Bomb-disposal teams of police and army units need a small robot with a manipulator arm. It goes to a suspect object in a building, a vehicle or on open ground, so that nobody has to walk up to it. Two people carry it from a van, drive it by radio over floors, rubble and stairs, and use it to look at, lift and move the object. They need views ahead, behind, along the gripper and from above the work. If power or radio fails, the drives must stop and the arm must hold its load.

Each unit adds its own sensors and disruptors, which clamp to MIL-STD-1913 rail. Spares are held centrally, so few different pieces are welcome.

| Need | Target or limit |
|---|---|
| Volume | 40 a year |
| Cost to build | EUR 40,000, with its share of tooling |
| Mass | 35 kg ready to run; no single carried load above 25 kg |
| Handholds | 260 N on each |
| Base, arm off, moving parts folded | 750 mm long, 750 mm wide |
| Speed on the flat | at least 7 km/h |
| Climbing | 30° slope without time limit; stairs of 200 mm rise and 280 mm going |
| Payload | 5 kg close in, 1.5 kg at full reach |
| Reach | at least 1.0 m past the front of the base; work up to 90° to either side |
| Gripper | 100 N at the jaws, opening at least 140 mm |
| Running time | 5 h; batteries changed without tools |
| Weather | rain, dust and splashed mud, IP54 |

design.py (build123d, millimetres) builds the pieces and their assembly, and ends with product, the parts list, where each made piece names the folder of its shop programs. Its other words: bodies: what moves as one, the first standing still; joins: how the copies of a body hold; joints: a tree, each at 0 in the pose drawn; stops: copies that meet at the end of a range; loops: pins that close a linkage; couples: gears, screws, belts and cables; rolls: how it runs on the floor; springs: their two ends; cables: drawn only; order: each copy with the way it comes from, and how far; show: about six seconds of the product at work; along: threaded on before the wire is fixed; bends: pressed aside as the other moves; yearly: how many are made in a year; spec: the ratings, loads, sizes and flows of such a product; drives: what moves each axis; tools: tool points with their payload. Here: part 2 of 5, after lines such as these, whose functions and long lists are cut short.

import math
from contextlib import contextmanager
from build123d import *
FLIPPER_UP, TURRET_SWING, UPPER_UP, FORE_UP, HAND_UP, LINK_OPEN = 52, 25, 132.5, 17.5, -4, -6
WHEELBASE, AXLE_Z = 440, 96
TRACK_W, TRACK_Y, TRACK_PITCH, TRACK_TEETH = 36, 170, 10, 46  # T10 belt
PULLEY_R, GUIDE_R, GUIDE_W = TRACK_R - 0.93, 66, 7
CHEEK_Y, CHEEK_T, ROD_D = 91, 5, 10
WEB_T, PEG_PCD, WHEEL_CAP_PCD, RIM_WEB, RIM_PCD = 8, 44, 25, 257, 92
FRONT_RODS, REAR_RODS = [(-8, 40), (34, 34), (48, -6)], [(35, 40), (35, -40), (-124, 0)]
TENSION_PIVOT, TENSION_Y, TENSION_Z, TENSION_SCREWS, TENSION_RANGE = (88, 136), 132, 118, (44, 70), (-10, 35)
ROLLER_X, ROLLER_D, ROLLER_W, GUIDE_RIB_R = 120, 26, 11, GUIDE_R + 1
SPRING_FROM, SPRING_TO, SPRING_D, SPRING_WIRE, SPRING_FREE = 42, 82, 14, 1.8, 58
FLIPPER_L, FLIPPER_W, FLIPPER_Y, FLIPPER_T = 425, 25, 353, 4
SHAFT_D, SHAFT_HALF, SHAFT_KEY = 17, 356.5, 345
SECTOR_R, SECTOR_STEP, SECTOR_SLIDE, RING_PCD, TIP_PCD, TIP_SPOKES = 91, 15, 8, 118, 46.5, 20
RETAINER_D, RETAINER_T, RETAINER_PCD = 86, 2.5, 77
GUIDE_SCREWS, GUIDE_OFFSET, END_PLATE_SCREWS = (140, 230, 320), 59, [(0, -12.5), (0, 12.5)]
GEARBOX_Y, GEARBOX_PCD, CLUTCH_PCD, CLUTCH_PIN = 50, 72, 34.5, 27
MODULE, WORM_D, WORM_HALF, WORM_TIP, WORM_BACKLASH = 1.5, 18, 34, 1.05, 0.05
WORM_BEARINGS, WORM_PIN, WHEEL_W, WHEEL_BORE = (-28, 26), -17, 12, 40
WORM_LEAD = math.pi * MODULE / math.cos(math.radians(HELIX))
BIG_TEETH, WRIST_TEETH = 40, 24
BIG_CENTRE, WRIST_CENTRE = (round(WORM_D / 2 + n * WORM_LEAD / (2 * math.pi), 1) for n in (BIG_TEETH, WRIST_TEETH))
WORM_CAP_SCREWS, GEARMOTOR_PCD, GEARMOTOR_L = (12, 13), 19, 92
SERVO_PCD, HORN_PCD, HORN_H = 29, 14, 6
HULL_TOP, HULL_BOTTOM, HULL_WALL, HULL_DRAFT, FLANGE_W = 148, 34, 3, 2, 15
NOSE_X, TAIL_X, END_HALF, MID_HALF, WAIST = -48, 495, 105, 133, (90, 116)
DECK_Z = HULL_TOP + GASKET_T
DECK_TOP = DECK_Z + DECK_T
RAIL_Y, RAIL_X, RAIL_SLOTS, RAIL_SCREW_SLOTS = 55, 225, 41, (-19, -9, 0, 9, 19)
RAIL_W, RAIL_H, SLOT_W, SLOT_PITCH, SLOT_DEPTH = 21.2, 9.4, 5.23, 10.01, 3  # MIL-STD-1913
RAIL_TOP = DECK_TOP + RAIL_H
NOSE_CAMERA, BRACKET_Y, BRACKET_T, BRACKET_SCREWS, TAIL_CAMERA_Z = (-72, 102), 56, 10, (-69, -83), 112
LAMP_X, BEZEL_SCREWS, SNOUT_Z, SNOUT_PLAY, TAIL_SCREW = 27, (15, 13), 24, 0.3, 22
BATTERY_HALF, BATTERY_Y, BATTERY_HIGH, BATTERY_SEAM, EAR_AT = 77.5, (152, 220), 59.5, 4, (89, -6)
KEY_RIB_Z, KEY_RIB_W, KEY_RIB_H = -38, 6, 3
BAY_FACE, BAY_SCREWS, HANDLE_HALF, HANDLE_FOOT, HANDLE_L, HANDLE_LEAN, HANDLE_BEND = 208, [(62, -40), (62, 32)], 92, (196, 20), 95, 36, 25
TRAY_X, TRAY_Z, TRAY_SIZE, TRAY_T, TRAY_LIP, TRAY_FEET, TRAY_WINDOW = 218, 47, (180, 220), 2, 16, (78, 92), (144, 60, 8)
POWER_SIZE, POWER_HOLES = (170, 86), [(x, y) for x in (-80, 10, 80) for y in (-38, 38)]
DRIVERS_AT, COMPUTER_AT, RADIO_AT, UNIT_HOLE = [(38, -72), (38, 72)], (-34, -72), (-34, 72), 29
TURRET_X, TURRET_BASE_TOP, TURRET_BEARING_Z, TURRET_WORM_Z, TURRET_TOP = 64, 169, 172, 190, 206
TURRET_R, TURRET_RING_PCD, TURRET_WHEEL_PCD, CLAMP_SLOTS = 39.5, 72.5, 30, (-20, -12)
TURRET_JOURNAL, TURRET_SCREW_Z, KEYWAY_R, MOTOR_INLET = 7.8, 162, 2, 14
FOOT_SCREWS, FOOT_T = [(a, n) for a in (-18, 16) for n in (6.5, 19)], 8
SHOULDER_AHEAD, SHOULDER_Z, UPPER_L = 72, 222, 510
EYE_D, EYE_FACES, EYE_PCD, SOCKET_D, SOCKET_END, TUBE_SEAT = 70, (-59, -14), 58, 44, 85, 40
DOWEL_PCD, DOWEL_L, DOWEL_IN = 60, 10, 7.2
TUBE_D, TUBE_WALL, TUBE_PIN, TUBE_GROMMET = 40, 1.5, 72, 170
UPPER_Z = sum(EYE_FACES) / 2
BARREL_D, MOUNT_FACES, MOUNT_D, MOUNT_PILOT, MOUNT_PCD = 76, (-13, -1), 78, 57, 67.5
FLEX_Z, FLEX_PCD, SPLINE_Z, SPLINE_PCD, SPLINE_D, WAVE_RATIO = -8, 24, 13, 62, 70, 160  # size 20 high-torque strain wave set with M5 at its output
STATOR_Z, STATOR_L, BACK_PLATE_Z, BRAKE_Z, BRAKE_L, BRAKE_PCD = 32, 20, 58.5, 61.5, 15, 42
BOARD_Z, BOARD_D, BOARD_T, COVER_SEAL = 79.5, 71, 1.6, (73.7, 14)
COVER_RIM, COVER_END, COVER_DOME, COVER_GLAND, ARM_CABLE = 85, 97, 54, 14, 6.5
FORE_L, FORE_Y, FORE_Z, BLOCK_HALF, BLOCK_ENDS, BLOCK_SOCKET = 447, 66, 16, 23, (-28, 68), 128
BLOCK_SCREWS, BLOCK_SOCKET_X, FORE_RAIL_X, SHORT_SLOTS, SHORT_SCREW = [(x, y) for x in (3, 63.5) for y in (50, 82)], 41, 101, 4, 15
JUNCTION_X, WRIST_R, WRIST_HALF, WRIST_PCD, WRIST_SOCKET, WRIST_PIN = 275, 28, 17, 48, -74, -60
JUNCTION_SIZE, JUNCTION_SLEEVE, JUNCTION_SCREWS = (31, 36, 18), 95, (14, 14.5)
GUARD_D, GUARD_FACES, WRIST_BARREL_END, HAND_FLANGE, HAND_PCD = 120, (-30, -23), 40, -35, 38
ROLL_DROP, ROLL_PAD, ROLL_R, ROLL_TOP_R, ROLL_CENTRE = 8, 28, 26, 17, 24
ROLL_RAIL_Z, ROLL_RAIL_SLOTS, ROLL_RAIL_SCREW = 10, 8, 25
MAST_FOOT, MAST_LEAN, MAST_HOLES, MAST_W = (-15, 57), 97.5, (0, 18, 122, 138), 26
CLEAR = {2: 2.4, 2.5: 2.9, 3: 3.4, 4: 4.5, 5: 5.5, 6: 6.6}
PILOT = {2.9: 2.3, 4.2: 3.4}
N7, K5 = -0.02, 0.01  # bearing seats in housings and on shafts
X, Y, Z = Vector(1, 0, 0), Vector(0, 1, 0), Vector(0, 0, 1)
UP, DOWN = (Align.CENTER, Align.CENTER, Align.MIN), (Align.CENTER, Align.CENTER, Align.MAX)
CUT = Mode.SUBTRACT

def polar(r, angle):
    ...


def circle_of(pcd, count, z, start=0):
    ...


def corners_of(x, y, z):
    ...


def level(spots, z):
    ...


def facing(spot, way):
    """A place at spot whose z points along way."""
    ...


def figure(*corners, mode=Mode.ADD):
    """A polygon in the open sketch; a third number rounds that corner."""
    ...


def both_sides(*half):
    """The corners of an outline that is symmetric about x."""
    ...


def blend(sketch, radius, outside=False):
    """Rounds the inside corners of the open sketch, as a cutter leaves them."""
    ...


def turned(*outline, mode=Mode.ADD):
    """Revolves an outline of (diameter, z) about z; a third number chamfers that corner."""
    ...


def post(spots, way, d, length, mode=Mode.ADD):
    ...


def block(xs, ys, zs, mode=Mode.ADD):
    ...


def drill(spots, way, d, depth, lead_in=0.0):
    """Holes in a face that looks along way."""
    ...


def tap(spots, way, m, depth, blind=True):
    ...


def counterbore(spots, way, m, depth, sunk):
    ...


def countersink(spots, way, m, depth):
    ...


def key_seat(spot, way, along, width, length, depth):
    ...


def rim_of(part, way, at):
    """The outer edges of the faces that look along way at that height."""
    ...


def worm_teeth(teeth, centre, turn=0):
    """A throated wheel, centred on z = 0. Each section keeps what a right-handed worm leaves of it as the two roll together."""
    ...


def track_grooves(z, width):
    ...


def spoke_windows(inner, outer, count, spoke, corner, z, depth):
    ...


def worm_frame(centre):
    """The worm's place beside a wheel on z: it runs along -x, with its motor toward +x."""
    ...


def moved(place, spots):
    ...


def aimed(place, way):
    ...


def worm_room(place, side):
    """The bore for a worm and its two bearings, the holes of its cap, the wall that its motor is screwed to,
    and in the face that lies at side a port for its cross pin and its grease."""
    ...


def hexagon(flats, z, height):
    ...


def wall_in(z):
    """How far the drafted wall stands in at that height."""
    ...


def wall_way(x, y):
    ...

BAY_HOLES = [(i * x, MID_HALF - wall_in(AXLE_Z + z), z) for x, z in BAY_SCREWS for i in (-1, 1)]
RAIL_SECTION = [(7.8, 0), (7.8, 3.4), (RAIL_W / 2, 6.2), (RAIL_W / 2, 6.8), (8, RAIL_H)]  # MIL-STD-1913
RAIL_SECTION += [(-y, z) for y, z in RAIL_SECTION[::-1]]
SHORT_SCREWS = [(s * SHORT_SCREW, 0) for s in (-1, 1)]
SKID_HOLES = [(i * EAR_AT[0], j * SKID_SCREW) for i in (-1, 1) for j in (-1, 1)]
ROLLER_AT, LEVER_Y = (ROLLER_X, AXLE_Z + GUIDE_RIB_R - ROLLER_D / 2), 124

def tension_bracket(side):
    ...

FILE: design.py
def tension_lever(side):
    """Its roller runs on the track's smooth guide rib, and can lift it by 16."""
    (x, z), face = TENSION_PIVOT, TRACK_Y - ROLLER_W / 2
    with BuildPart() as lever:
        post([(x, LEVER_Y, z)], Y, 15, 49.4)
        with BuildSketch(Plane.XZ.offset(-LEVER_Y)):
            figure((SPRING_TO, z), (SPRING_TO, TENSION_Z - 8, 2), (SPRING_TO + 7, TENSION_Z - 8, 3), (SPRING_TO + 12, z))
        extrude(amount=-16)
        with BuildSketch(Plane.XZ.offset(-LEVER_Y)):
            with Locations(Pos(x, z) * Rot(0, 0, 180 - TENSION_RANGE[1]) * Pos(7, 0)):
                SlotCenterToCenter(14, 6)
        extrude(amount=-7)
        with Locations(facing((SPRING_TO, TENSION_Y, TENSION_Z), -X)):
            Cone(SPRING_D / 2 - SPRING_WIRE - 0.3, 3.5, 4, align=UP)
        with BuildSketch(Plane.XZ.offset(14 - face)):
            with Locations(Pos(x, z) * Rot(0, 0, math.degrees(math.atan2(ROLLER_AT[1] - z, ROLLER_X - x))) * Pos(math.dist(TENSION_PIVOT, ROLLER_AT) / 2, 0)):
                SlotCenterToCenter(math.dist(TENSION_PIVOT, ROLLER_AT), 14)
        extrude(amount=-14)
        drill([(x, LEVER_Y, z)], -Y, 8.3, 50)
        drill([(ROLLER_X, face, ROLLER_AT[1])], Y, 7, 14)
        if side < 0:
            mirror(about=Plane.XZ, mode=Mode.REPLACE)
    return lever.part


def make_left_tension_bracket():
    return tension_bracket(-1)


def make_right_tension_bracket():
    return tension_bracket(1)


def make_left_tension_lever():
    return tension_lever(-1)


def make_right_tension_lever():
    return tension_lever(1)


def make_spring_adjuster():
    with BuildPart() as adjuster:
        turned((0, -18), (6, -18, 0.7), (6, -5), (4.6, -5), (4.6, -3), (15, -3, 0.4), (15, 0, 0.4), (9.8, 0), (9.8, 5, 1), (0, 5))
        for s in (-1, 1):
            block((-8, 8), (s * 6.5, s * 8), (-3, 0), CUT)
    return adjuster.part


def make_roller_tyre():
    with BuildPart() as tyre:
        turned((10.5, 1), (ROLLER_D, 1, 0.8), (ROLLER_D, ROLLER_W - 1, 0.8), (10.5, ROLLER_W - 1))
    return tyre.part


def make_shoulder_screw():
    with BuildPart() as screw:
        turned((0, -11), (5, -11, 0.6), (5, 0), (8, 0), (8, 50), (12, 50), (12, 55.5, 0.5), (0, 55.5))
    return screw.part


# Flippers

def make_flipper_shaft():
    with BuildPart() as shaft:
        post([(0, 0, -SHAFT_HALF)], Z, SHAFT_D - 0.03, 2 * SHAFT_HALF)
        for way in (Z, -Z):
            key_seat(X * (SHAFT_D / 2) + way * SHAFT_KEY, X, Z, 5, 18, 3)
            tap([way * SHAFT_HALF], way, 6, 14)
        drill([(SHAFT_D / 2, 0, CLUTCH_PIN - GEARBOX_Y)], X, 5, SHAFT_D)
    return shaft.part


def make_worm():
    root, tip, (first, second) = WORM_D / 2 - 1.25 * MODULE, WORM_D / 2 + MODULE, WORM_BEARINGS
    flare, journal = (tip + 0.2 - root) * math.tan(math.radians(20)), 12 + K5
    with BuildPart() as worm:
        turned((0, first), (journal, first, 0.4), (journal, first + 8), (14, first + 8), (14, -13.5), (2 * tip, -10), (2 * tip, 10), (14, 13.5), (14, second), (journal, second), (journal, second + 8, 0.4), (0, second + 8))
        section = Face(Wire.make_polygon([(root, 0, -WORM_TIP / 2), (tip + 0.2, 0, -WORM_TIP / 2 - flare), (tip + 0.2, 0, WORM_TIP / 2 + flare), (root, 0, WORM_TIP / 2)]))
        groove = Solid.sweep(section, Wire([Edge.make_helix(WORM_LEAD, WORM_LEAD, WORM_D / 2)]), is_frenet=True)
        for k in range(-3, 4):
            add(Pos(0, 0, (k - 0.25) * WORM_LEAD) * groove, mode=CUT)
        drill([(0, 0, first)], -Z, 8.2, 15, 0.4)  # the motor's shaft floats in it, and bears only the pin's torque
        drill([(7, 0, WORM_PIN)], X, 3, 14)
    return worm.part


def make_worm_cap():
    with BuildPart() as cap:
        with BuildSketch():
            RectangleRounded(32, 33, 4)
        extrude(amount=3)
        post([(0, 0, 0)], Z, 26, 6.5)
        chamfer(rim_of(cap.part, Z, 6.5), 1)
        drill([(0, 0, 0)], -Z, 22, 4.5)
        drill(corners_of(*WORM_CAP_SCREWS, 3), Z, CLEAR[3], 3)
    return cap.part


def gearmotor(d):
    with BuildPart() as motor:
        turned((8.2, 2), (11.95, 2), (11.95, 0), (d, 0, 0.5), (d, -34), (d - 2, -34), (d - 2, -64), (d, -64), (d, -GEARMOTOR_L, 1), (0, -GEARMOTOR_L), (0, -4), (8.2, -4))
        drill(circle_of(GEARMOTOR_PCD, 4, 0, 45), Z, 3, 6)
    return motor.part


def make_gearmotor_shaft():
    with BuildPart() as shaft:
        turned((0, -3.8), (7.98, -3.8), (7.98, 20.5, 0.4), (0, 20.5))
        drill([(4, 0, WORM_HALF + WORM_PIN)], X, 3.1, 8)
    return shaft.part


GEARBOX_SCREWS = [(*polar(GEARBOX_PCD / 2, angle), 16) for angle in (-10, 73, 190)]


def make_flipper_gearbox():
    with BuildPart() as box:
        with BuildSketch(Plane.XY.offset(-20)) as plan:
            Circle(39.5)
            figure((-WORM_HALF, 0), (-WORM_HALF, -BIG_CENTRE - 17), (WORM_HALF, -BIG_CENTRE - 17), (WORM_HALF, 0))
            with Locations(*FRONT_RODS[:2]):
                Circle(9)
            blend(plan, 4)
        extrude(amount=36)
        drill([(0, 0, 16)], Z, 65, 26.5, 0.5)
        drill([(0, 0, -10.5)], Z, 37 + N7, 7.5, 0.5)
        drill([(0, 0, -18)], Z, 32, 2)
        drill(level(FRONT_RODS[:2], 16), Z, ROD_D + 0.1, 36)
        tap([(x, y + 9, 0) for x, y in FRONT_RODS[:2]], Y, 4, 6, blind=False)
        tap(GEARBOX_SCREWS, Z, 3, 7)
        worm_room(worm_frame(BIG_CENTRE), 20)
    return box.part


def make_gearbox_cover():
    with BuildPart() as cover:
        turned((37 + N7, 11, 0.5), (64.95, 11, 0.5), (64.95, 16), (79, 16), (79, 19, 0.5), (44, 19), (44, 20, 0.3), (32, 20), (32, 18), (37 + N7, 18))
        drill(level(GEARBOX_SCREWS, 19), Z, CLEAR[3], 3)
        drill(level(FRONT_RODS[:2], 20), Z, ROD_D + 3, 5)
    return cover.part


def make_clutch_hub():
    with BuildPart() as hub:
        turned((SHAFT_D, -19, 0.5), (25 + K5, -19, 0.5), (25 + K5, -11), (27.5, -11), (27.5, -9.5), (54, -9.5, 0.5), (54, -6), (39.95, -6), (39.95, 5.7, 0.5), (27.5, 5.7), (27.5, 11), (25 + K5, 11), (25 + K5, 34, 0.5), (SHAFT_D, 34, 0.5))
        tap(circle_of(CLUTCH_PCD, 6, 5.7), Z, 3, 7)
        drill([(13, 0, CLUTCH_PIN)], X, 5, 26)
    return hub.part


def make_clutch_plate():
    """A disc spring: its screws draw it toward the hub's step until the wheel slips at 85 N m."""
    with BuildPart() as plate:
        post([(0, 0, 0)], Z, 54, 2)
        drill([(0, 0, 2)], Z, 27.8, 2)
        drill(circle_of(CLUTCH_PCD, 6, 2), Z, CLEAR[3], 2)
    return plate.part


def make_flipper_wheel():
    with BuildPart() as wheel:
        worm_teeth(BIG_TEETH, BIG_CENTRE)
        drill([(0, 0, WHEEL_W / 2)], Z, WHEEL_BORE, WHEEL_W, 0.5)
    return wheel.part


def make_encoder_reader():
    with BuildPart() as reader:
        block((15.5, 20.5), (-5, 5), (0, 7))
    return reader.part


SECTOR_SCREWS = [polar(SECTOR_R, k * SECTOR_STEP) for k in range(-2, 3)]


def make_flipper_hub():
    face = FLIPPER_T / 2
    with BuildPart() as hub:
        with BuildSketch(Plane.XY.offset(14)) as fan:
            Circle(SECTOR_R + 8)
            figure(*both_sides((0, 46), (70, 60), (120, 60)), mode=Mode.INTERSECT)
            Circle(48)
            fillet(fan.vertices().filter_by(lambda v: v.X > 60 and abs(v.Y) > 1), 6)
            fillet(fan.vertices().filter_by(lambda v: 0 < v.X < 20), 30)
        extrude(amount=6)
        with BuildSketch(Plane.XY.offset(face)):
            add(fan.sketch_local)
            Circle(SECTOR_R - 14, mode=CUT)
        extrude(amount=13)
        turned((SHAFT_D, -18, 0.6), (32, -18, 1), (32, 0), (96, 0, 1), (96, 20), (SHAFT_D, 20))
        drill([(0, 0, 20)], Z, 90, 16.5, 1)
        with BuildSketch(Plane.XY.offset(20)):
            for k in range(-2, 3):
                with Locations(Rot(0, 0, k * SECTOR_STEP)):
                    figure(*both_sides((52, 4.8, 4), (75, 7.6, 4)))
        extrude(amount=-3.5, mode=CUT)
        for x, y in SECTOR_SCREWS:  # the plate slides in to free the belt, and out to tension it
            for width, depth in ((CLEAR[4], 18), (8.5, 6)):
                key_seat((x + (1 - SECTOR_SLIDE) / 2, y, 20), Z, X, width, SECTOR_SLIDE + 1 + width, depth)
        block((0, SHAFT_D / 2 + 2.3), (-2.5, 2.5), (-18, 4), CUT)
        tap(level(END_PLATE_SCREWS, SHAFT_HALF - FLIPPER_Y), Z, 4, 8)
    return hub.part


def make_end_plate():
    with BuildPart() as plate:
        post([(0, 0, 0)], Z, 38, 2)
        drill([(0, 0, 2)], Z, CLEAR[6], 2)
        drill(level(END_PLATE_SCREWS, 2), Z, CLEAR[4], 2)
    return plate.part


def make_flipper_plate():
    with BuildPart() as plate:
        with BuildSketch(Plane.XY.offset(-FLIPPER_T / 2)):
            figure(*both_sides((58, GUIDE_R - 1, 3), (FLIPPER_L - 45, GUIDE_R - 1, 30), (FLIPPER_L - 5, 34)))
            with Locations((FLIPPER_L, 0)):
                Circle(RETAINER_D / 2)
            Circle(SECTOR_R - 10, mode=CUT)
            figure(*both_sides((120, 0, 7), (325, 40, 24), (FLIPPER_L - 52, 14, 8)), mode=CUT)
            for s in (-1, 1):
                figure((337, s * 57, 2.5), (356, s * 39, 3), (362, s * 57, 3), mode=CUT)
                figure((361, s * 35, 2.5), (FLIPPER_L - 45, s * 23, 2.5), (FLIPPER_L - 39, s * 35, 2.5), mode=CUT)
                figure((363, s * 40, 2.5), (FLIPPER_L - 33, s * 40, 2.5), (FLIPPER_L - 42, s * 54, 4), (368, s * 56, 2.5), mode=CUT)
        extrude(amount=FLIPPER_T)
        drill([(FLIPPER_L, 0, FLIPPER_T / 2)], Z, 68 + N7, FLIPPER_T, 0.4)
        tap(moved(Pos(FLIPPER_L, 0), circle_of(RETAINER_PCD, 8, FLIPPER_T / 2, 22.5)), Z, 3, FLIPPER_T, blind=False)
        tap(level(SECTOR_SCREWS, FLIPPER_T / 2), Z, 4, FLIPPER_T, blind=False)
        tap([(x, s * GUIDE_OFFSET, FLIPPER_T / 2) for x in GUIDE_SCREWS for s in (-1, 1)], Z, 4, FLIPPER_T, blind=False)
    return plate.part


RETAINER_SCREWS = circle_of(RETAINER_PCD, 4, FLIPPER_T / 2 + RETAINER_T, 22.5)


def make_bearing_retainer():
    """One on each side of the plate: their lips clamp the tip bearing's outer ring."""
    foot, top = FLIPPER_T / 2, FLIPPER_T / 2 + RETAINER_T
    with BuildPart() as ring:
        turned((68.1, foot), (RETAINER_D, foot), (RETAINER_D, top, 0.4), (64, top), (64, 3.5), (68.1, 3.5))
        countersink(RETAINER_SCREWS, Z, 3, RETAINER_T)
    return ring.part


GUIDE_HOLES = [(x - GUIDE_SCREWS[1], 0) for x in GUIDE_SCREWS]


def make_flipper_guide():
    with BuildPart() as guide:
        with BuildSketch():
            figure((-116, -6, 3), (116, -6, 3), (116, 6, 3), (100, 10.5, 20), (-100, 10.5, 20), (-116, 6, 3))
        extrude(amount=8)
        block((-120, 120), (GUIDE_R - GUIDE_OFFSET, 12), (0, 1), CUT)
        drill(level(GUIDE_HOLES, 8), Z, CLEAR[4], 8)
    return guide.part


def make_flipper_drum():
    top, foot = -FLIPPER_W / 2, RIM_WEB - FLIPPER_Y
    with BuildPart() as drum:
        turned((80, foot), (106, foot, 0.6), (106, top - 18), (127, top - 8), (127, top), (109.7, top), (109.7, top + 3, 0.5), (102, top + 3), (102, foot + 4), (80, foot + 4))
        drill(circle_of(RIM_PCD, 8, foot + 4), Z, CLEAR[4], 4)
        drill(circle_of(RING_PCD, 8, top), Z, PILOT[2.9], 10.8)
    return drum.part


def make_flipper_pulley():
    half, d = FLIPPER_W / 2, 2 * PULLEY_R
    with BuildPart() as pulley:
        turned((110, -half, 0.5), (d, -half), (d, -GUIDE_W / 2), (2 * GUIDE_R, -GUIDE_W / 2), (2 * GUIDE_R, GUIDE_W / 2), (d, GUIDE_W / 2), (d, half), (130, half, 0.8), (130, half - 3), (110, half - 3, 0.5))
        track_grooves(-half, FLIPPER_W)
        drill(circle_of(RING_PCD, 8, half - 3), Z, CLEAR[3], FLIPPER_W)
    return pulley.part


def tip_pulley(hole, toothed):
    """The plain half runs on the tips of the belt's teeth."""
    half, d, side = FLIPPER_W / 2, 2 * PULLEY_R if toothed else 139, GUIDE_W / 2
    with BuildPart() as pulley:
        turned((38, 0), (55 + K5, 0, 0.5), (55 + K5, side), (59, side), (59, side + 2), (d, side + 2), (d, half), (38, half, 1))
        if toothed:
            track_grooves(side, half)
        spoke_windows(40, 64, TIP_SPOKES, 5, 3, side, half)
        drill(circle_of(TIP_PCD, 6, half), Z, hole, half)
    return pulley.part


def make_outer_tip_pulley():
    return tip_pulley(CLEAR[3], True)


def make_inner_tip_pulley():
    return tip_pulley(PILOT[2.9], False)


# Batteries

HANDLE_WAY = Vector(0, *polar(1, 90 - HANDLE_LEAN))


def make_battery_bay():
    half, high, back = BATTERY_HALF + 0.5, BATTERY_HIGH + 0.5, BATTERY_Y[0]
    with BuildPart() as bay:
        with BuildSketch(Plane.XZ.offset(3 - back)):
            RectangleRounded(2 * half + 5, 2 * high + 6, 6)
        extrude(amount=back - 3 - BAY_FACE)
        for s in (-1, 1):
            block((s * half, s * (half + 19)), (back, TRACK_Y + 18), (-high - 3, -high + 7))
            block((s * half, s * (half + 22)), (BAY_FACE - 22, BAY_FACE), (-16, 46))
            drill([Vector(s * HANDLE_HALF, *HANDLE_FOOT) + HANDLE_WAY * 45], HANDLE_WAY, 10.2, 45)
            drill([(s * EAR_AT[0], BAY_FACE, EAR_AT[1])], Y, 5, 12)
        post(BAY_HOLES, wall_way(0, 1), 13, 20)
        post([(0, MID_HALF - wall_in(AXLE_Z), 0)], wall_way(0, 1), 30, 20)
        with BuildSketch(Plane.XZ.offset(-back)):
            RectangleRounded(2 * half, 2 * high, 4)
        extrude(amount=back - BAY_FACE, mode=CUT)
        block((half - KEY_RIB_H, half + 1), (back, BAY_FACE), (KEY_RIB_Z - KEY_RIB_W / 2, KEY_RIB_Z + KEY_RIB_W / 2))  # a pack that is upside down stops at this rib
        drill(BAY_HOLES, -wall_way(0, 1), PILOT[4.2], 15)
        drill([(0, back, 0)], Y, 20.2, 12)
        drill([(0, back, 0)], Y, 14, 24)
        drill([(x, TRACK_Y + y, -high - 3) for x, y in SKID_HOLES], -Z, PILOT[2.9], 9)
    return bay.part


def battery_shell(z0, z1, inset):
    with BuildSketch(Plane.XY.offset(z0)) as plan:
        with Locations((0, sum(BATTERY_Y) / 2)):
            RectangleRounded(2 * (BATTERY_HALF - inset), BATTERY_Y[1] - BATTERY_Y[0] - 2 * inset, 5 - inset)
    return extrude(plan.sketch, amount=z1 - z0, mode=Mode.PRIVATE)


def make_battery_case():
    with BuildPart() as case:
        add(battery_shell(-BATTERY_HIGH, BATTERY_SEAM, 0))
        chamfer(rim_of(case.part, -Z, BATTERY_HIGH), 3)
        chamfer(rim_of(case.part, Z, BATTERY_SEAM), 0.7)
        add(battery_shell(BATTERY_SEAM, BATTERY_SEAM + 12, 1.2))
        with BuildSketch(Plane.XZ.offset(-BAY_FACE)):
            with Locations((0, EAR_AT[1])):
                SlotCenterToCenter(2 * EAR_AT[0], 18)
        extrude(amount=-6)
        add(battery_shell(3.5 - BATTERY_HIGH, BATTERY_HIGH, 2.4), mode=CUT)
        for wall, mode in ((1.8, Mode.ADD), (0, CUT)):  # the groove for the bay's rib
            half = KEY_RIB_W / 2 + 0.6 + wall
            block((BATTERY_HALF - KEY_RIB_H - wall, BATTERY_HALF - wall), (BATTERY_Y[0] + wall / 2, BAY_FACE + 1 + wall), (KEY_RIB_Z - half, KEY_RIB_Z + half), mode)
        drill([(s * EAR_AT[0], BAY_FACE + 6, EAR_AT[1]) for s in (-1, 1)], Y, CLEAR[4], 6)
        drill([(0, BATTERY_Y[0], 0)], -Y, 20.2, 3)
    return case.part


def make_battery_lid():
    with BuildPart() as lid:
        add(battery_shell(BATTERY_SEAM, BATTERY_HIGH, 0))
        chamfer(rim_of(lid.part, Z, BATTERY_HIGH), 3)
        add(battery_shell(BATTERY_SEAM, BATTERY_SEAM + 12.3, 1.1), mode=CUT)
        add(battery_shell(BATTERY_SEAM, BATTERY_HIGH - 3.5, 2.4), mode=CUT)
        for x in (-40, 40):  # ribs that hold the cells down
            block((x - 1, x + 1), (BATTERY_Y[0] + 1, BATTERY_Y[1] - 1), (40, BATTERY_HIGH - 3))
        with Locations((0, BATTERY_Y[1], BATTERY_HIGH)):
            Cylinder(24, 6)
            block((-30, 30), (0, 30), (-5, 5), CUT)
            block((-30, 30), (-30, 0), (0, 5), CUT)
            Cylinder(22, 4, mode=CUT)
        drill([(0, BATTERY_Y[0], 0)], -Y, 20.6, 3)
    return lid.part


def make_cell_block():
    with BuildPart() as cells:
        with BuildSketch(Plane.YZ):
            with Locations((sum(BATTERY_Y) / 2 + 1.5, -8)):
                RectangleRounded(58, 96, 9)
        extrude(amount=70, both=True)
    return cells.part


def make_handle():
    with BuildPart() as handle:
        with BuildLine() as path:
            FilletPolyline((-HANDLE_HALF, 0), (-HANDLE_HALF, HANDLE_L), (HANDLE_HALF, HANDLE_L), (HANDLE_HALF, 0), radius=HANDLE_BEND)
        with BuildSketch(Plane((-HANDLE_HALF, 0, 0), z_dir=Y)):
            Circle(5)
            Circle(3.5, mode=CUT)
        sweep(path=path.line)
    return handle.part


# Electronics

UNITS_AT, UNIT_HEIGHTS = [*DRIVERS_AT, COMPUTER_AT, RADIO_AT], (20, 20, 26, 22)
TRAY_NUTS = POWER_HOLES + [(x + s * UNIT_HOLE, y) for x, y in UNITS_AT for s in (-1, 1)]
POWER_PLUGS = {"left battery": (-12, -36), "right battery": (-12, 36), "left driver": (62, -36), "right driver": (62, 36), "left signals": (27, -38), "right signals": (27, 38),
               "computer": (-48, -38), "radio": (-34, 38), "stop": (-80, -10.75), "power": (-80, 5.25), "lamp": (-80, 15), "flippers": (-62, 35), "resistor": (-32.9, -24),
               "deck 1": (72, -14), "deck 2": (72, 0), "deck 3": (72, 14)}


def make_tray():
    length, width = TRAY_SIZE
    with BuildPart() as tray:
        with BuildSketch(Plane.YZ):
            for inset, mode in ((0, Mode.ADD), (TRAY_T, CUT)):
                half, radius = width / 2 - inset, 2 * TRAY_T - inset
                figure((-half, TRAY_LIP + inset), (-half, inset, radius), (half, inset, radius), (half, TRAY_LIP + inset), mode=mode)
        extrude(amount=length / 2, both=True)
        with BuildSketch():
            RectangleRounded(*TRAY_WINDOW)
        extrude(amount=TRAY_T, mode=CUT)
        drill(corners_of(*TRAY_FEET, TRAY_T), Z, CLEAR[4], TRAY_T)
        drill(level(TRAY_NUTS, TRAY_T), Z, 4.2, TRAY_T)
    return tray.part


def make_buffer():
    with BuildPart() as buffer:
        height = TRAY_Z - HULL_BOTTOM - HULL_WALL
        post([(0, 0, 0)], Z, 15, height)
        drill([(0, 0, 0)], -Z, 4, 4.5)
        drill([(0, 0, height)], Z, 4, 4.5)
    return buffer.part


def standoff(length):
    with BuildPart() as part:
        hexagon(5, 0, length)
        post([(0, 0, 0)], -Z, 3, 5)
        drill([(0, 0, length)], Z, 3, 6)
    return part.part


def cased_unit(height):
    with BuildPart() as unit:
        with BuildSketch():
            RectangleRounded(2 * UNIT_HOLE + 8, 54, 3)
        extrude(amount=2)
        block((-24, 24), (-27, 27), (2, height))
        drill([(s * UNIT_HOLE, 0, 2) for s in (-1, 1)], Z, CLEAR[3], 2)
    return unit.part


def make_power_board():
    with BuildPart() as board:
        block(*((-v / 2, v / 2) for v in POWER_SIZE), (0, BOARD_T))
        drill(level(POWER_HOLES, BOARD_T), Z, 3.2, BOARD_T)
    return board.part


# Hull cameras: z is the line of sight

def make_servo_case():
    with BuildPart() as case:
        turned((20.2, 0), (35, 0, 0.5), (35, -38, 1), (7, -38), (7, -3.2), (20.2, -3.2))
        drill(circle_of(SERVO_PCD, 3, 0), Z, 2.5, 6)
    return case.part


def make_servo_output():
    with BuildPart() as output:
        turned((7, -3), (20, -3), (20, HORN_H, 0.3), (7, HORN_H))
        drill(circle_of(HORN_PCD, 3, HORN_H), Z, 2.5, 6)
    return output.part


def servo_wall(place, thick):
    """The holes for a servo that lies behind a wall, whose inner face is at place."""
    drill(moved(place, [(0, 0, thick)]), aimed(place, Z), 21, thick + 0.01)
    drill(moved(place, circle_of(SERVO_PCD, 3, thick)), aimed(place, Z), CLEAR[2.5], thick + 0.01)

def snout_pockets():
    drill([(0, 0, SNOUT_Z)], Z, 24 + 2 * SNOUT_PLAY, 2 + SNOUT_PLAY)
    drill([(0, 0, SNOUT_Z)], Z, 20 + SNOUT_PLAY, 22 + SNOUT_PLAY)
    drill([(s * LAMP_X, 0, SNOUT_Z) for s in (-1, 1)], Z, 18 + 2 * SNOUT_PLAY, 4 + SNOUT_PLAY)
    block((-LAMP_X, LAMP_X), (-1.2, 1.2), (SNOUT_Z - 4, SNOUT_Z), CUT)  # the lamps' leads
    drill(corners_of(*BEZEL_SCREWS, SNOUT_Z), Z, PILOT[2.9], 8)


NOSE_SERVO = facing((BRACKET_Y - HORN_H, 0, 0), X)


def make_nose_camera_housing():
    face = BRACKET_Y - HORN_H
    with BuildPart() as housing:
        post([(-face - 2.5, 0, 0)], X, 43, 2 * face + 5)
        with BuildSketch():
            SlotOverall(84, 36)
        extrude(amount=SNOUT_Z)
        drill([(-face - 2.5, 0, 0)], -X, 36, 2 * face + 2.5, 0.5)
        servo_wall(NOSE_SERVO, 2.5)
        snout_pockets()
    return housing.part


def make_tail_camera_housing():
    with BuildPart() as housing:
        with BuildSketch():
            SlotOverall(84, 36)
        extrude(amount=SNOUT_Z)
        snout_pockets()
        drill([(0, 0, 0)], -Z, 8, 4)
        drill([(s * TAIL_SCREW, 0, 0) for s in (-1, 1)], -Z, PILOT[4.2], 15)
    return housing.part


def make_camera_bezel():
    with BuildPart() as bezel:
        with BuildSketch():
            SlotOverall(84, 36)
        extrude(amount=3)
        chamfer(rim_of(bezel.part, Z, 3), 1)
        drill([(0, 0, 3)], Z, 21, 3, 1.5)
        drill([(s * LAMP_X, 0, 3) for s in (-1, 1)], Z, 15, 3, 1.5)
        drill(corners_of(*BEZEL_SCREWS, 3), Z, CLEAR[3], 3)
    return bezel.part


def make_trunnion():
    with BuildPart() as trunnion:
        turned((8, 13, 0.5), (13.7, 13, 0.5), (13.7, 3.3), (22, 3.3), (22, 2.5), (43, 2.5, 0.5), (43, 0), (35.7, 0), (35.7, -8, 0.6), (31, -8), (31, 0), (8, 0, 0.5))
    return trunnion.part


def nose_bracket():
    """In the plane of the hull's side, about the camera's axis."""
    x, top = NOSE_CAMERA[0], DECK_Z - NOSE_CAMERA[1]
    flange, wall = NOSE_X - FLANGE_W - 0.5 - x, NOSE_X - 0.5 - x
    with BuildSketch() as plan:
        figure((flange, top), (-18, top), (-28, 14, 30), (-28, -30, 26), (wall, -38, 4), (wall, top - 12, 2), (flange, top - 12, 3))
    extrude(plan.sketch, amount=BRACKET_T)
    tap([(a - x, top, BRACKET_T / 2) for a in BRACKET_SCREWS], Y, 4, 9)


def make_left_nose_bracket():
    with BuildPart() as bracket:
        nose_bracket()
        drill([(0, 0, 0)], -Z, 14, BRACKET_T, 0.5)
        drill([(0, 0, BRACKET_T)], Z, 38, 4, 1)
    return bracket.part


def make_right_nose_bracket():
    with BuildPart() as bracket:
        nose_bracket()
        drill([(0, 0, 0)], -Z, 38, 6, 1)
        drill(circle_of(HORN_PCD, 3, BRACKET_T, -90), Z, CLEAR[2.5], BRACKET_T)
    return bracket.part


# Turret

CLAMP_X = [RAIL_X + k * SLOT_PITCH - TURRET_X for k in CLAMP_SLOTS]
CLAMP_Y, CLAMP_Z = RAIL_Y + RAIL_W / 2, RAIL_TOP - 0.3
TURRET_GEAR = Pos(0, 0, TURRET_WORM_Z) * Rot(0, 0, 90)
TURRET_RING_SCREWS = circle_of(TURRET_RING_PCD, 8, TURRET_BEARING_Z, 22.5)


def make_turret_base():
    top, keel, seat = TURRET_BASE_TOP, DECK_TOP + 1.5, TURRET_BEARING_Z
    with BuildPart() as base:
        with BuildSketch(Plane.XY.offset(RAIL_TOP)):
            RectangleRounded(104, 2 * CLAMP_Y - 1, 5)
        extrude(amount=top - RAIL_TOP)
        for s in (-1, 1):
            block((-60, 60), (s * (CLAMP_Y - 4.5), s * 70), (top - 2.5, top), CUT)
        with BuildSketch(Plane.XY.offset(keel)) as ribs:
            Circle(27)
            Rectangle(CLAMP_X[1] - CLAMP_X[0], 16)
            with Locations(*((x, 0) for x in CLAMP_X)):
                RectangleRounded(11, 2 * RAIL_Y - RAIL_W - 0.2, 2)
            blend(ribs, 4)
        extrude(amount=RAIL_TOP - keel)
        turned((0, top), (54, top), (54, seat), (19.95, seat), (19.95, TURRET_WORM_Z + 5, 0.5), (0, TURRET_WORM_Z + 5))
        drill([(0, 0, keel)], -Z, 15, 30)
        drill([(0, 0, TURRET_WORM_Z + 5)], Z, 6.1, 3)
        counterbore(circle_of(TURRET_WHEEL_PCD, 4, keel, 45), -Z, 5, seat - keel, TURRET_SCREW_Z - keel)
        with BuildSketch(Plane.XY.offset(RAIL_TOP)):
            with Locations(*((x, s * (CLAMP_Y - RAIL_W + 14.9)) for x in CLAMP_X for s in (-1, 1))):
                RectangleRounded(12, 30, 3.2)
        extrude(amount=2.5, mode=CUT)
        for s in (-1, 1):
            tap([(x, s * (CLAMP_Y - RAIL_W - 0.1), CLAMP_Z) for x in CLAMP_X], Y * s, 5, 14)
    return base.part


def make_rail_clamp():
    """A jaw on the MIL-STD-1913 rail, about the rail's outer tip and top. Its screw lies in a slot of the rail, and is tightened to 3 N m."""
    step, tip = TURRET_BASE_TOP - 2.5 - RAIL_TOP, RAIL_SECTION[2][1] - RAIL_H
    with BuildPart() as jaw:
        with BuildSketch(Plane.XY.offset(-9)):
            figure((-4, step), (-4, step + 4.5), (7, step + 4.5, 2), (7, -8.5, 1), (-2.4, -8.5), (-2.4, tip - 2.4), (1.2, tip + 1.2, 1.5), (1.2, step, 1.5))
        extrude(amount=18)
        drill([(7, CLAMP_Z - RAIL_TOP, 0)], X, CLEAR[5], 7)
    return jaw.part


def make_turret_wheel():
    with BuildPart() as wheel:
        worm_teeth(BIG_TEETH, BIG_CENTRE, TURRET_SWING)
        drill([(0, 0, -WHEEL_W / 2)], -Z, WHEEL_BORE, WHEEL_W, 0.5)
        block((0, WHEEL_BORE / 2 + 3.3), (-6, 6), (-WHEEL_W, WHEEL_W), CUT)  # DIN 6885
    return wheel.part


def make_turret_hub():
    """Its journal is shorter than the bearing is wide, so that the base's screws clamp the inner ring."""
    shoulder, half, seat = TURRET_BEARING_Z + 8 - TURRET_WORM_Z, WHEEL_W / 2, WHEEL_BORE + 0.05
    foot, run_out = shoulder - TURRET_JOURNAL, shoulder - KEYWAY_R
    with BuildPart() as hub:
        turned((20, foot, 0.5), (50 + K5, foot, 0.5), (50 + K5, shoulder), (54, shoulder), (54, -half), (seat, -half), (seat, half, 0.5), (20, half))
        with BuildSketch(Plane((WHEEL_BORE / 2 - 5, 0, 0), x_dir=Z, z_dir=X)):
            figure(*both_sides((run_out, 6, KEYWAY_R), (half, 6)))
        extrude(amount=15, mode=CUT)
        tap(circle_of(TURRET_WHEEL_PCD, 4, foot, 45), -Z, 5, 12)
    return hub.part


def make_turret_key():
    with BuildPart() as key:
        block((0, 8), (-6, 6), (WHEEL_W / 2 - 16, WHEEL_W / 2))
    return key.part


def make_turret_housing():
    seat, rear = TURRET_BEARING_Z, BIG_CENTRE + 18
    with BuildPart() as housing:
        with BuildSketch(Plane.XY.offset(seat)) as plan:
            Circle(TURRET_R)
            figure(*both_sides((0, WORM_HALF), (rear, WORM_HALF)))
            blend(plan, 4)
        extrude(amount=TURRET_TOP - seat)
        block((-50, -28), (-50, 50), (TURRET_TOP - 7, TURRET_TOP), CUT)
        drill([(0, 0, seat)], -Z, 66, 8, 0.5)
        drill([(0, 0, seat)], -Z, 64, TURRET_WORM_Z + WHEEL_W / 2 + 0.5 - seat)
        drill([(0, 0, TURRET_TOP)], Z, 20.2, 8)
        drill([(0, 0, TURRET_TOP)], Z, 12, 11)
        tap(level(FOOT_SCREWS, TURRET_TOP), Z, 5, 10, blind=False)
        tap(TURRET_RING_SCREWS, -Z, 3, 7)
        worm_room(TURRET_GEAR * worm_frame(BIG_CENTRE), TURRET_WORM_Z - seat)
    return housing.part


def make_turret_ring():
    with BuildPart() as ring:
        post([(0, 0, 0)], Z, 84, 2.5)
        drill([(0, 0, 0)], -Z, 61, 2.5)
        countersink(level(TURRET_RING_SCREWS, 0), -Z, 3, 2.5)
    return ring.part


def barrel_mount():
    """The bore and screw holes that take a joint's gear housing."""
    drill([(0, 0, MOUNT_FACES[1])], Z, MOUNT_PILOT, MOUNT_FACES[1] - MOUNT_FACES[0], 0.5)
    counterbore(circle_of(MOUNT_PCD, 6, MOUNT_FACES[0], 15), -Z, 4, MOUNT_FACES[1] - MOUNT_FACES[0], 4.2)


BRACKET_FOOT = TURRET_TOP - SHOULDER_Z
BRACKET_FOOT_SCREWS = [(-SHOULDER_AHEAD - a, BRACKET_FOOT + FOOT_T, n) for a, n in FOOT_SCREWS]


def make_shoulder_bracket():
    near, far = MOUNT_FACES
    with BuildPart() as bracket:
        with BuildSketch(Plane.XY.offset(near)) as plan:
            Circle(MOUNT_D / 2)
            figure((0, BRACKET_FOOT), (-112, BRACKET_FOOT), (-112, BRACKET_FOOT + FOOT_T, 3), polar(MOUNT_D / 2 - 0.2, 114))
            blend(plan, 3)
        extrude(amount=far - near)
        block((-100, -45), (BRACKET_FOOT, BRACKET_FOOT + FOOT_T), (far, 25))
        with BuildSketch(Plane.XY.offset(near)):
            figure((-43, -11, 4), (-106, -11, 3), (-43, 17, 4))
        extrude(amount=5, mode=CUT)
        barrel_mount()
        drill(BRACKET_FOOT_SCREWS, Y, CLEAR[5], FOOT_T)
        drill([(-SHOULDER_AHEAD, BRACKET_FOOT + FOOT_T, 5)], Y, 5.5, FOOT_T)
    return bracket.part


# Shoulder and elbow joints

SPLINE_SHORT = circle_of(SPLINE_PCD, 6, SPLINE_Z) + circle_of(SPLINE_PCD, 3, SPLINE_Z, 90)
SPLINE_LONG = circle_of(SPLINE_PCD, 3, SPLINE_Z, 30)
STANDOFFS = circle_of(SPLINE_PCD, 3, BRAKE_Z, 90)
COVER_GLANDS = [(s * COVER_GLAND, 0, COVER_END) for s in (-1, 1)]
EYE_BEARINGS, SPLINE_TOP = (-51.5, -25), SPLINE_Z + 7.5


def make_gear_housing():
    (first, second), (near, far), nose, (root, seal) = EYE_BEARINGS, MOUNT_FACES, 40 + K5, COVER_SEAL
    with BuildPart() as housing:
        turned((33, first - 5), (nose, first - 5, 0.5), (nose, first - 1.85), (37.5, first - 1.85), (37.5, first), (nose, first), (nose, second + 7), (42, second + 7, 0.4), (42, near), (MOUNT_PILOT - 0.05, near, 0.5),
               (MOUNT_PILOT - 0.05, far), (BARREL_D, far, 0.5), (BARREL_D, seal - 1), (root, seal - 1), (root, seal + 1), (BARREL_D, seal + 1), (BARREL_D, 18, 0.5), (73, 18), (73, SPLINE_TOP + 4, 0.4), (SPLINE_D, SPLINE_TOP + 4, 0.4), (SPLINE_D, SPLINE_Z), (53.5, SPLINE_Z), (53.5, FLEX_Z - 1), (33, FLEX_Z - 1))
        tap(circle_of(MOUNT_PCD, 6, far, 15), -Z, 4, 9.5)
        tap(SPLINE_SHORT + SPLINE_LONG, Z, 3, 9.5)
    return housing.part


def make_output_shaft():
    face = EYE_FACES[0]
    with BuildPart() as shaft:
        turned((4, FLEX_Z + 4), (15.95, FLEX_Z + 4, 0.5), (15.95, FLEX_Z), (32, FLEX_Z, 0.5), (32, face + 2), (51.95, face + 2, 0.5), (51.95, face), (EYE_D, face), (EYE_D, face - 3, 0.4),
               (26, face - 3, 0.5), (26, face), (26.8, face), (26.8, face + 2), (26, face + 2), (26, FLEX_Z - 13), (4, FLEX_Z - 13))
        countersink(circle_of(EYE_PCD, 8, face - 3, 22.5), -Z, 3, 3)
        drill(circle_of(DOWEL_PCD, 4, face - 3, 45), -Z, 4.02, 3)
        tap(circle_of(FLEX_PCD, 8, FLEX_Z), Z, 5, 8.5)
    return shaft.part


def make_eye_cap():
    with BuildPart() as cap:
        turned((0, -2), (EYE_D - 6, -2, 1), (EYE_D - 6, 0), (25.9, 0), (25.9, 3), (26.6, 3.35), (26.6, 4.8, 0.6), (23.4, 4.8), (23.4, 0), (0, 0))
    return cap.part


EYE_PINS = [(TUBE_PIN, s * SOCKET_D / 2, UPPER_Z) for s in (-1, 1)]


def make_arm_eye():
    (near, far), (first, second) = EYE_FACES, EYE_BEARINGS
    with BuildPart() as eye:
        with BuildSketch(Plane.XY.offset(near)) as plan:
            Circle(EYE_D / 2)
            figure(*both_sides((0, 22.5), (37, 22.5)))
            blend(plan, 6)
        extrude(amount=far - near)
        post([(37, 0, UPPER_Z)], X, SOCKET_D, SOCKET_END - 37)
        drill([(0, 0, near)], -Z, 52 + N7, first + 7 - near, 0.5)
        drill([(0, 0, far)], Z, 52 + N7, far - second, 0.5)
        drill([(0, 0, far)], Z, 49.5, far - near)
        drill([(SOCKET_END, 0, UPPER_Z)], X, TUBE_D + 0.1, SOCKET_END - TUBE_SEAT, 0.5)
        drill([(TUBE_SEAT, 0, UPPER_Z)], X, 34, 10)
        tap(circle_of(EYE_PCD, 8, near, 22.5), -Z, 3, 8)
        drill(circle_of(DOWEL_PCD, 4, near, 45), -Z, 3.98, 8)  # the dowels take the joint's torque
        for pin in EYE_PINS:  # tapped through socket and tube together once they are bonded, here one by one
            tap([pin], (0, pin[1], 0), 3, 3, blind=False)
    return eye.part


def arm_tube(start, end):
    post([(start, 0, 0)], X, TUBE_D, end - start)
    drill([(end, 0, 0)], X, TUBE_D - 2 * TUBE_WALL, end - start)


UPPER_PINS = [(x, s * TUBE_D / 2, 0) for x in (TUBE_PIN, UPPER_L - TUBE_PIN) for s in (-1, 1)]
UPPER_HOLES = [(x, 0, TUBE_D / 2) for x in (TUBE_GROMMET, UPPER_L - TUBE_GROMMET)]


def make_upper_tube():
    with BuildPart() as tube:
        arm_tube(TUBE_SEAT, UPPER_L - TUBE_SEAT)
        for pin in UPPER_PINS:
            tap([pin], (0, pin[1], 0), 3, 3, blind=False)
        drill(UPPER_HOLES, Z, 10, 4)
    return tube.part


def make_circular_spline():
    with BuildPart() as spline:
        turned((51.7, SPLINE_Z), (SPLINE_D - 0.02, SPLINE_Z, 0.3), (SPLINE_D - 0.02, SPLINE_TOP, 0.3), (51.7, SPLINE_TOP))
        drill(circle_of(SPLINE_PCD, 12, SPLINE_TOP), Z, 3.5, 7.5)
    return spline.part


def make_flexspline():
    with BuildPart() as cup:
        turned((16, FLEX_Z), (32, FLEX_Z), (32, FLEX_Z + 1), (51.5, FLEX_Z + 1, 0.3), (51.5, SPLINE_TOP - 0.5), (50.3, SPLINE_TOP - 0.5), (50.3, FLEX_Z + 1.6), (32, FLEX_Z + 1.6), (32, FLEX_Z + 5), (16, FLEX_Z + 5))
        drill(circle_of(FLEX_PCD, 8, FLEX_Z + 5), Z, CLEAR[5], 5)
    return cup.part


def make_wave_generator():
    with BuildPart() as generator:
        turned((9, SPLINE_Z), (50.1, SPLINE_Z, 0.3), (50.1, SPLINE_TOP - 0.5, 0.3), (21, SPLINE_TOP - 0.5), (21, SPLINE_Z + 12, 0.4), (9, SPLINE_Z + 12))
        block((4.02, 5), (-3, 3), (SPLINE_Z, SPLINE_Z + 9))
    return generator.part


ROTOR_BEARINGS = (STATOR_Z - 4, STATOR_Z + STATOR_L + 1)


def make_motor_housing():
    seat = ROTOR_BEARINGS[0]
    with BuildPart() as housing:
        turned((47, SPLINE_TOP), (SPLINE_D - 0.05, SPLINE_TOP, 0.5), (SPLINE_D - 0.05, SPLINE_TOP + 4, 0.3), (55.5, SPLINE_TOP + 4), (55.5, BACK_PLATE_Z, 0.3), (50, BACK_PLATE_Z, 0.5), (50, STATOR_Z), (47, STATOR_Z), (47, seat - 0.5),
               (23, seat - 0.5), (23, seat + 5), (19 + N7 / 2, seat + 5, 0.4), (19 + N7 / 2, seat), (16, seat), (16, seat - 2.5), (47, seat - 2.5))
        drill(level(SPLINE_SHORT + SPLINE_LONG, SPLINE_TOP), -Z, CLEAR[3], 4)
        block((22, 30), (-3, 3), (BACK_PLATE_Z - 6, BACK_PLATE_Z), CUT)
    return housing.part


def make_stator():
    with BuildPart() as stator:
        turned((36, -4), (46, -4, 1), (46, 0), (50, 0), (50, STATOR_L), (46, STATOR_L), (46, STATOR_L + 5), (36, STATOR_L + 5), (36, STATOR_L), (35, STATOR_L), (35, 0), (36, 0))
    return stator.part


def make_rotor_shaft():
    first, second = ROTOR_BEARINGS
    with BuildPart() as shaft:
        turned((4.6, SPLINE_Z - 3), (8.98, SPLINE_Z - 3, 0.4), (8.98, SPLINE_Z - 1.1), (8.4, SPLINE_Z - 1.1), (8.4, SPLINE_Z), (8.98, SPLINE_Z), (8.98, SPLINE_Z + 12), (10 + K5, SPLINE_Z + 12, 0.2), (10 + K5, first + 5), (12.5, first + 5), (12.5, first + 6),
               (25.95, first + 6, 0.5), (25.95, second - 1, 0.5), (12.5, second - 1), (12.5, second), (10 + K5, second), (10 + K5, second + 6, 0.3), (7.98, second + 6), (7.98, BRAKE_Z + 7, 0.4), (4.6, BRAKE_Z + 7))
        block((4, 6), (-5, 5), (SPLINE_Z - 3, SPLINE_Z + 9.5), CUT)
        block((3.5, 6), (-5, 5), (BRAKE_Z - 0.5, BRAKE_Z + 7), CUT)
        drill(circle_of(19, 6, second - 1), Z, 4.8, second - first - 7)
    return shaft.part


def make_back_plate():
    seat = ROTOR_BEARINGS[1]
    with BuildPart() as plate:
        turned((19 + N7 / 2, seat - 0.5, 0.4), (23, seat - 0.5), (23, BACK_PLATE_Z - 1), (49.95, BACK_PLATE_Z - 1, 0.3), (49.95, BACK_PLATE_Z), (70, BACK_PLATE_Z), (70, BRAKE_Z, 0.4), (16, BRAKE_Z), (16, seat + 5), (19 + N7 / 2, seat + 5))
        drill(level(SPLINE_LONG, BRAKE_Z), Z, CLEAR[3], 3)
        key_seat((SPLINE_PCD / 2, 0, BRAKE_Z), Z, Y, 6, 14, 3)  # the stator's leads go straight up into their plug
        tap(STANDOFFS, Z, 3, 3, blind=False)
        tap(circle_of(BRAKE_PCD, 3, BRAKE_Z, 60), Z, 2.5, 4, blind=False)
    return plate.part


def make_brake_body():
    with BuildPart() as body:
        turned((16, 0), (48, 0), (48, BRAKE_L, 0.5), (14, BRAKE_L), (14, 3.7), (35, 3.7), (35, 1.3), (16, 1.3))
        counterbore(circle_of(BRAKE_PCD, 3, BRAKE_L, 60), Z, 2.5, BRAKE_L, BRAKE_L - 8.5)
    return body.part


def make_brake_disc():
    with BuildPart() as disc:
        turned((8, 0.5), (13, 0.5), (13, 1.5), (34, 1.5), (34, 3.5), (13, 3.5), (13, 6), (8, 6))
        block((3.52, 4.5), (-3, 3), (0.5, 6))
    return disc.part


def make_encoder_rod():
    with BuildPart() as rod:
        post([(0, 0, FLEX_Z - 13)], Z, 4, BOARD_Z - 5 - FLEX_Z + 13)
    return rod.part


def make_joint_board():
    with BuildPart() as board:
        post([(0, 0, 0)], Z, BOARD_D, BOARD_T)
        drill(level(STANDOFFS, BOARD_T), Z, 3.2, BOARD_T)
        drill([(s * 2.35, 9.8, BOARD_T) for s in (-1, 1)], Z, 3, BOARD_T)  # the pegs of the Micro-Fit power plug
    return board.part


def make_joint_cover():
    """Its mouth slides over the housing's O-ring. The dome holds the arm's plugs, 10 below the glands."""
    board, mouth, room = BOARD_Z + BOARD_T, COVER_SEAL[1] - 3.5, COVER_DOME - 4
    with BuildPart() as cover:
        turned((BARREL_D + 0.05, mouth, 0.6), (BARREL_D + 2.5, mouth), (BARREL_D + 2.5, 20), (BARREL_D, 21.5), (BARREL_D, COVER_RIM, 2), (COVER_DOME, COVER_RIM), (COVER_DOME, COVER_END, 1.5), (0, COVER_END),
               (0, COVER_END - 4), (room, COVER_END - 4), (room, board), (73.05, board), (73.05, 19, 0.4), (BARREL_D + 0.05, 19))
        drill(level(STANDOFFS, COVER_RIM), Z, CLEAR[3], 7)
        drill(COVER_GLANDS, Z, 12, 4)
    return cover.part


# Forearm and wrist

MAST_PLATE = Pos(*MAST_FOOT) * Rot(0, 0, MAST_LEAN)
BLOCK_FACES = (FORE_Z - BLOCK_HALF, FORE_Z + BLOCK_HALF)
BLOCK_TOP = FORE_Y + BLOCK_HALF
BLOCK_GLAND = (30, FORE_Y - 6, BLOCK_FACES[1])
FORE_SEAT, BLOCK_PLUG = BLOCK_ENDS[1] + 2, (BLOCK_SOCKET_X, BLOCK_TOP, FORE_Z)


def make_elbow_block():
    (rear, front), (near, far), low = BLOCK_ENDS, BLOCK_FACES, FORE_Y - BLOCK_HALF
    with BuildPart() as part:
        with BuildSketch(Plane.XY.offset(MOUNT_FACES[0])) as web:
            Circle(MOUNT_D / 2)
            figure((rear, 0), (rear, low - 1), (front, low - 1), polar(MOUNT_D / 2 - 0.05, -28))
            blend(web, 6.2)
        extrude(amount=MOUNT_FACES[1] - MOUNT_FACES[0])
        with BuildSketch(Plane.XY.offset(near)):
            figure((rear, low - 1), (front, low - 1), (front, BLOCK_TOP), (rear, BLOCK_TOP, 8))
        extrude(amount=far - near)
        with BuildSketch(Plane.YZ.offset(front)):
            with Locations((FORE_Y, FORE_Z)):
                Circle(SOCKET_D / 2)
                figure(*both_sides(polar(SOCKET_D / 2, 45), (BLOCK_HALF, SOCKET_D / math.sqrt(2) - BLOCK_HALF)))
        extrude(amount=BLOCK_SOCKET - front)
        with BuildSketch(Plane.XY.offset(near)):  # the junction room
            with Locations((33, FORE_Y - 0.5)):
                RectangleRounded(52, 39, 7)
        extrude(amount=2 * BLOCK_HALF - 4, mode=CUT)
        barrel_mount()
        drill([(BLOCK_SOCKET, FORE_Y, FORE_Z)], X, TUBE_D + 0.1, BLOCK_SOCKET - FORE_SEAT, 0.5)
        drill([(FORE_SEAT, FORE_Y, FORE_Z)], X, 32, 14)
        drill([(rear, FORE_Y - 1, FORE_Z)], -X, 28, 40)
        tap(level(BLOCK_SCREWS, near), -Z, 3, 6)
        tap([BLOCK_GLAND], Z, 8, 4, blind=False)
        for z, way in ((near, -Z), (far, Z)):
            tap(moved(MAST_PLATE, [(x, 0, z) for x in MAST_HOLES[:2]]), way, 4, 6)
        drill([BLOCK_PLUG], Y, 16.2, 6)
        tap([(FORE_RAIL_X + x, BLOCK_TOP, FORE_Z) for x, _ in SHORT_SCREWS], Y, 2.5, 4, blind=False)
    return part.part


def make_block_cover():
    with BuildPart() as cover:
        with BuildSketch():
            figure((-1, 44, 3), (BLOCK_ENDS[1], 44, 3), (BLOCK_ENDS[1], BLOCK_TOP, 3), (-1, BLOCK_TOP, 3))
        extrude(amount=2)
        drill(level(BLOCK_SCREWS, 2), Z, CLEAR[3], 2)
    return cover.part


def make_hole_plug():
    with BuildPart() as plug:
        turned((0, 1.5), (31, 1.5, 0.6), (31, 0), (28.6, 0), (28.6, -5, 0.6), (25, -5), (25, 0), (0, 0))
    return plug.part


WRIST_WAYS = [Vector(0, *polar(1, angle)) for angle in (60, 180, 300)]


def make_forearm_tube():
    with BuildPart() as tube:
        arm_tube(FORE_SEAT, FORE_L - WORM_HALF)
        for way in WRIST_WAYS:
            tap([X * (FORE_L + WRIST_PIN) + way * TUBE_D / 2], way, 3, 3, blind=False)
        tap([(FORE_RAIL_X + x, TUBE_D / 2, 0) for x, _ in SHORT_SCREWS], Y, 2.5, 3, blind=False)
        drill([(JUNCTION_X, TUBE_D / 2, 0)], Y, 20, 8)
    return tube.part


JUNCTION_GLANDS = [(JUNCTION_SIZE[0], 28.5, s * 7) for s in (-1, 1)]
LID_SCREWS = corners_of(*JUNCTION_SCREWS, 0)
JUNCTION_TOP = Plane((0, JUNCTION_SIZE[1], 0), x_dir=X, z_dir=Y).location


def make_junction_box():
    half, top, side = JUNCTION_SIZE
    with BuildPart() as box:
        post([(-JUNCTION_SLEEVE, 0, 0)], X, TUBE_D + 3, 2 * JUNCTION_SLEEVE)
        post([(-half, 0, 0)], X, TUBE_D + 6, 2 * half)
        block((-half, half), (0, top), (-side, side))
        with BuildSketch():  # a pad on each side of each end
            with Locations(*((s * (half + JUNCTION_SLEEVE) / 2, 0) for s in (-1, 1))):
                RectangleRounded(50, 14, 2)
        extrude(amount=TUBE_D / 2 + 3, both=True)
        block((3 - half, half - 3), (0, top), (3 - side, side - 3), CUT)
        post(moved(JUNCTION_TOP, LID_SCREWS), -Y, 6.8, 24)
        drill([(JUNCTION_SLEEVE, 0, 0)], X, TUBE_D + 0.3, 2 * JUNCTION_SLEEVE, 0.5)
        drill(moved(JUNCTION_TOP, LID_SCREWS), Y, PILOT[2.9], 10)
        drill(JUNCTION_GLANDS, X, 8.3, 4)
    return box.part


def make_junction_lid():
    with BuildPart() as lid:
        with BuildSketch():
            RectangleRounded(2 * JUNCTION_SIZE[0], 2 * JUNCTION_SIZE[2], 2)
        extrude(amount=2)
        drill(level(LID_SCREWS, 2), Z, CLEAR[3], 2)
    return lid.part


WRIST_GEAR, WRIST_KEY_TURN = Rot(0, 0, 180), HAND_UP - FORE_UP
WRIST_PINS = [(Vector(WRIST_PIN, WRIST_CENTRE) + way * SOCKET_D / 2, way) for way in WRIST_WAYS]


def make_wrist_housing():
    with BuildPart() as housing:
        with BuildSketch(Plane.XY.offset(-WRIST_HALF)) as plan:
            Circle(WRIST_R)
            figure((-30, 0), polar(WRIST_R - 0.05, 200), (0, WRIST_CENTRE - 17), (WORM_HALF, WRIST_CENTRE - 17), (WORM_HALF, WRIST_CENTRE + 17), (-20, WRIST_CENTRE + 17), (-30, WRIST_CENTRE + SOCKET_D / 2))
            blend(plan, 4.2)
        extrude(amount=2 * WRIST_HALF)
        post([(-30, WRIST_CENTRE, 0)], -X, SOCKET_D, -30 - WRIST_SOCKET)
        drill([(WRIST_SOCKET, WRIST_CENTRE, 0)], -X, TUBE_D + 0.1, -WORM_HALF - WRIST_SOCKET, 0.5)
        drill([(0, 0, WRIST_HALF)], Z, 41, WRIST_HALF + 7.5, 0.5)
        drill([(0, 0, -7.5)], Z, 37 + N7, 7.5, 0.5)
        drill([(0, 0, -15)], Z, 32, 2)
        for way in (Z, -Z):
            tap(circle_of(WRIST_PCD, 4, way.Z * WRIST_HALF, 40), way, 3, 5)
        for pin, way in WRIST_PINS:  # tapped through socket and tube together, here one by one
            tap([pin], way, 3, 3, blind=False)
        worm_room(WRIST_GEAR * worm_frame(WRIST_CENTRE), WRIST_HALF)
    return housing.part


def make_wrist_wheel():
    with BuildPart() as wheel:
        worm_teeth(WRIST_TEETH, WRIST_CENTRE, -WRIST_KEY_TURN)
        post([(0, 0, -8)], Z, 27.5, 16)
        drill([(0, 0, -8)], -Z, 20, 16, 0.5)
        block((0, 11.8), (-2, 2), (-8, 8), CUT)
    return wheel.part


def make_wrist_shaft():
    with BuildPart() as shaft:
        turned((10, HAND_FLANGE - 2, 0.5), (15.95, HAND_FLANGE - 2, 0.4), (15.95, HAND_FLANGE), (50, HAND_FLANGE), (50, HAND_FLANGE + 4, 0.5), (26.8, HAND_FLANGE + 4), (26.8, -15), (25 + K5, -15), (25 + K5, -8.2, 0.5),
               (19.99, -8.2), (19.99, 18.5), (19, 18.5), (19, 19.8), (19.99, 19.8), (19.99, 28, 0.6), (10, 28, 0.5))
        countersink(circle_of(HAND_PCD, 4, HAND_FLANGE + 4, 45), Z, 4, 4)
        key_seat((10, 0, 0), X, Z, 4, 14, 2.4)
    return shaft.part


def make_wrist_barrel():
    with BuildPart() as barrel:
        turned((32 + N7, 11, 0.4), (40.95, 11, 0.5), (40.95, WRIST_HALF), (2 * WRIST_R, WRIST_HALF, 0.5), (2 * WRIST_R, WRIST_BARREL_END), (42.5, WRIST_BARREL_END, 0.4), (42.5, 20.5), (29, 20.5), (29, 18.5), (32 + N7, 18.5))
        drill(circle_of(WRIST_PCD, 4, WRIST_BARREL_END, 40), Z, CLEAR[3], WRIST_BARREL_END - WRIST_HALF)
    return barrel.part


WRIST_READER = 175
WRIST_GLANDS = [(0, 0), polar(15, WRIST_READER)]


def make_wrist_cap():
    with BuildPart() as cap:
        turned((0, -2), (42.45, -2, 0.4), (42.45, 0), (2 * WRIST_R, 0), (2 * WRIST_R, 3, 1), (0, 3))
        drill(circle_of(WRIST_PCD, 4, 3, 40), Z, CLEAR[3], 3)
        tap(level(WRIST_GLANDS, 3), Z, 8, 5, blind=False)
    return cap.part


def make_guard_ring():
    near, far = GUARD_FACES
    with BuildPart() as ring:
        turned((29, near), (GUARD_D, near, 1), (GUARD_D, far, 1), (2 * WRIST_R, far), (2 * WRIST_R, -WRIST_HALF), (29, -WRIST_HALF))
        spoke_windows(WRIST_R + 3, GUARD_D / 2 - 5, 4, 7, 5, near, far - near)
        counterbore(circle_of(WRIST_PCD, 4, near, 40), -Z, 3, -WRIST_HALF - near, 5)
    return ring.part


# Hand

ROLL_TOP = ROLL_CENTRE + ROLL_TOP_R + 0.2
ROLL_RAIL = Plane((0, ROLL_TOP, ROLL_RAIL_Z), x_dir=Z, z_dir=Y).location
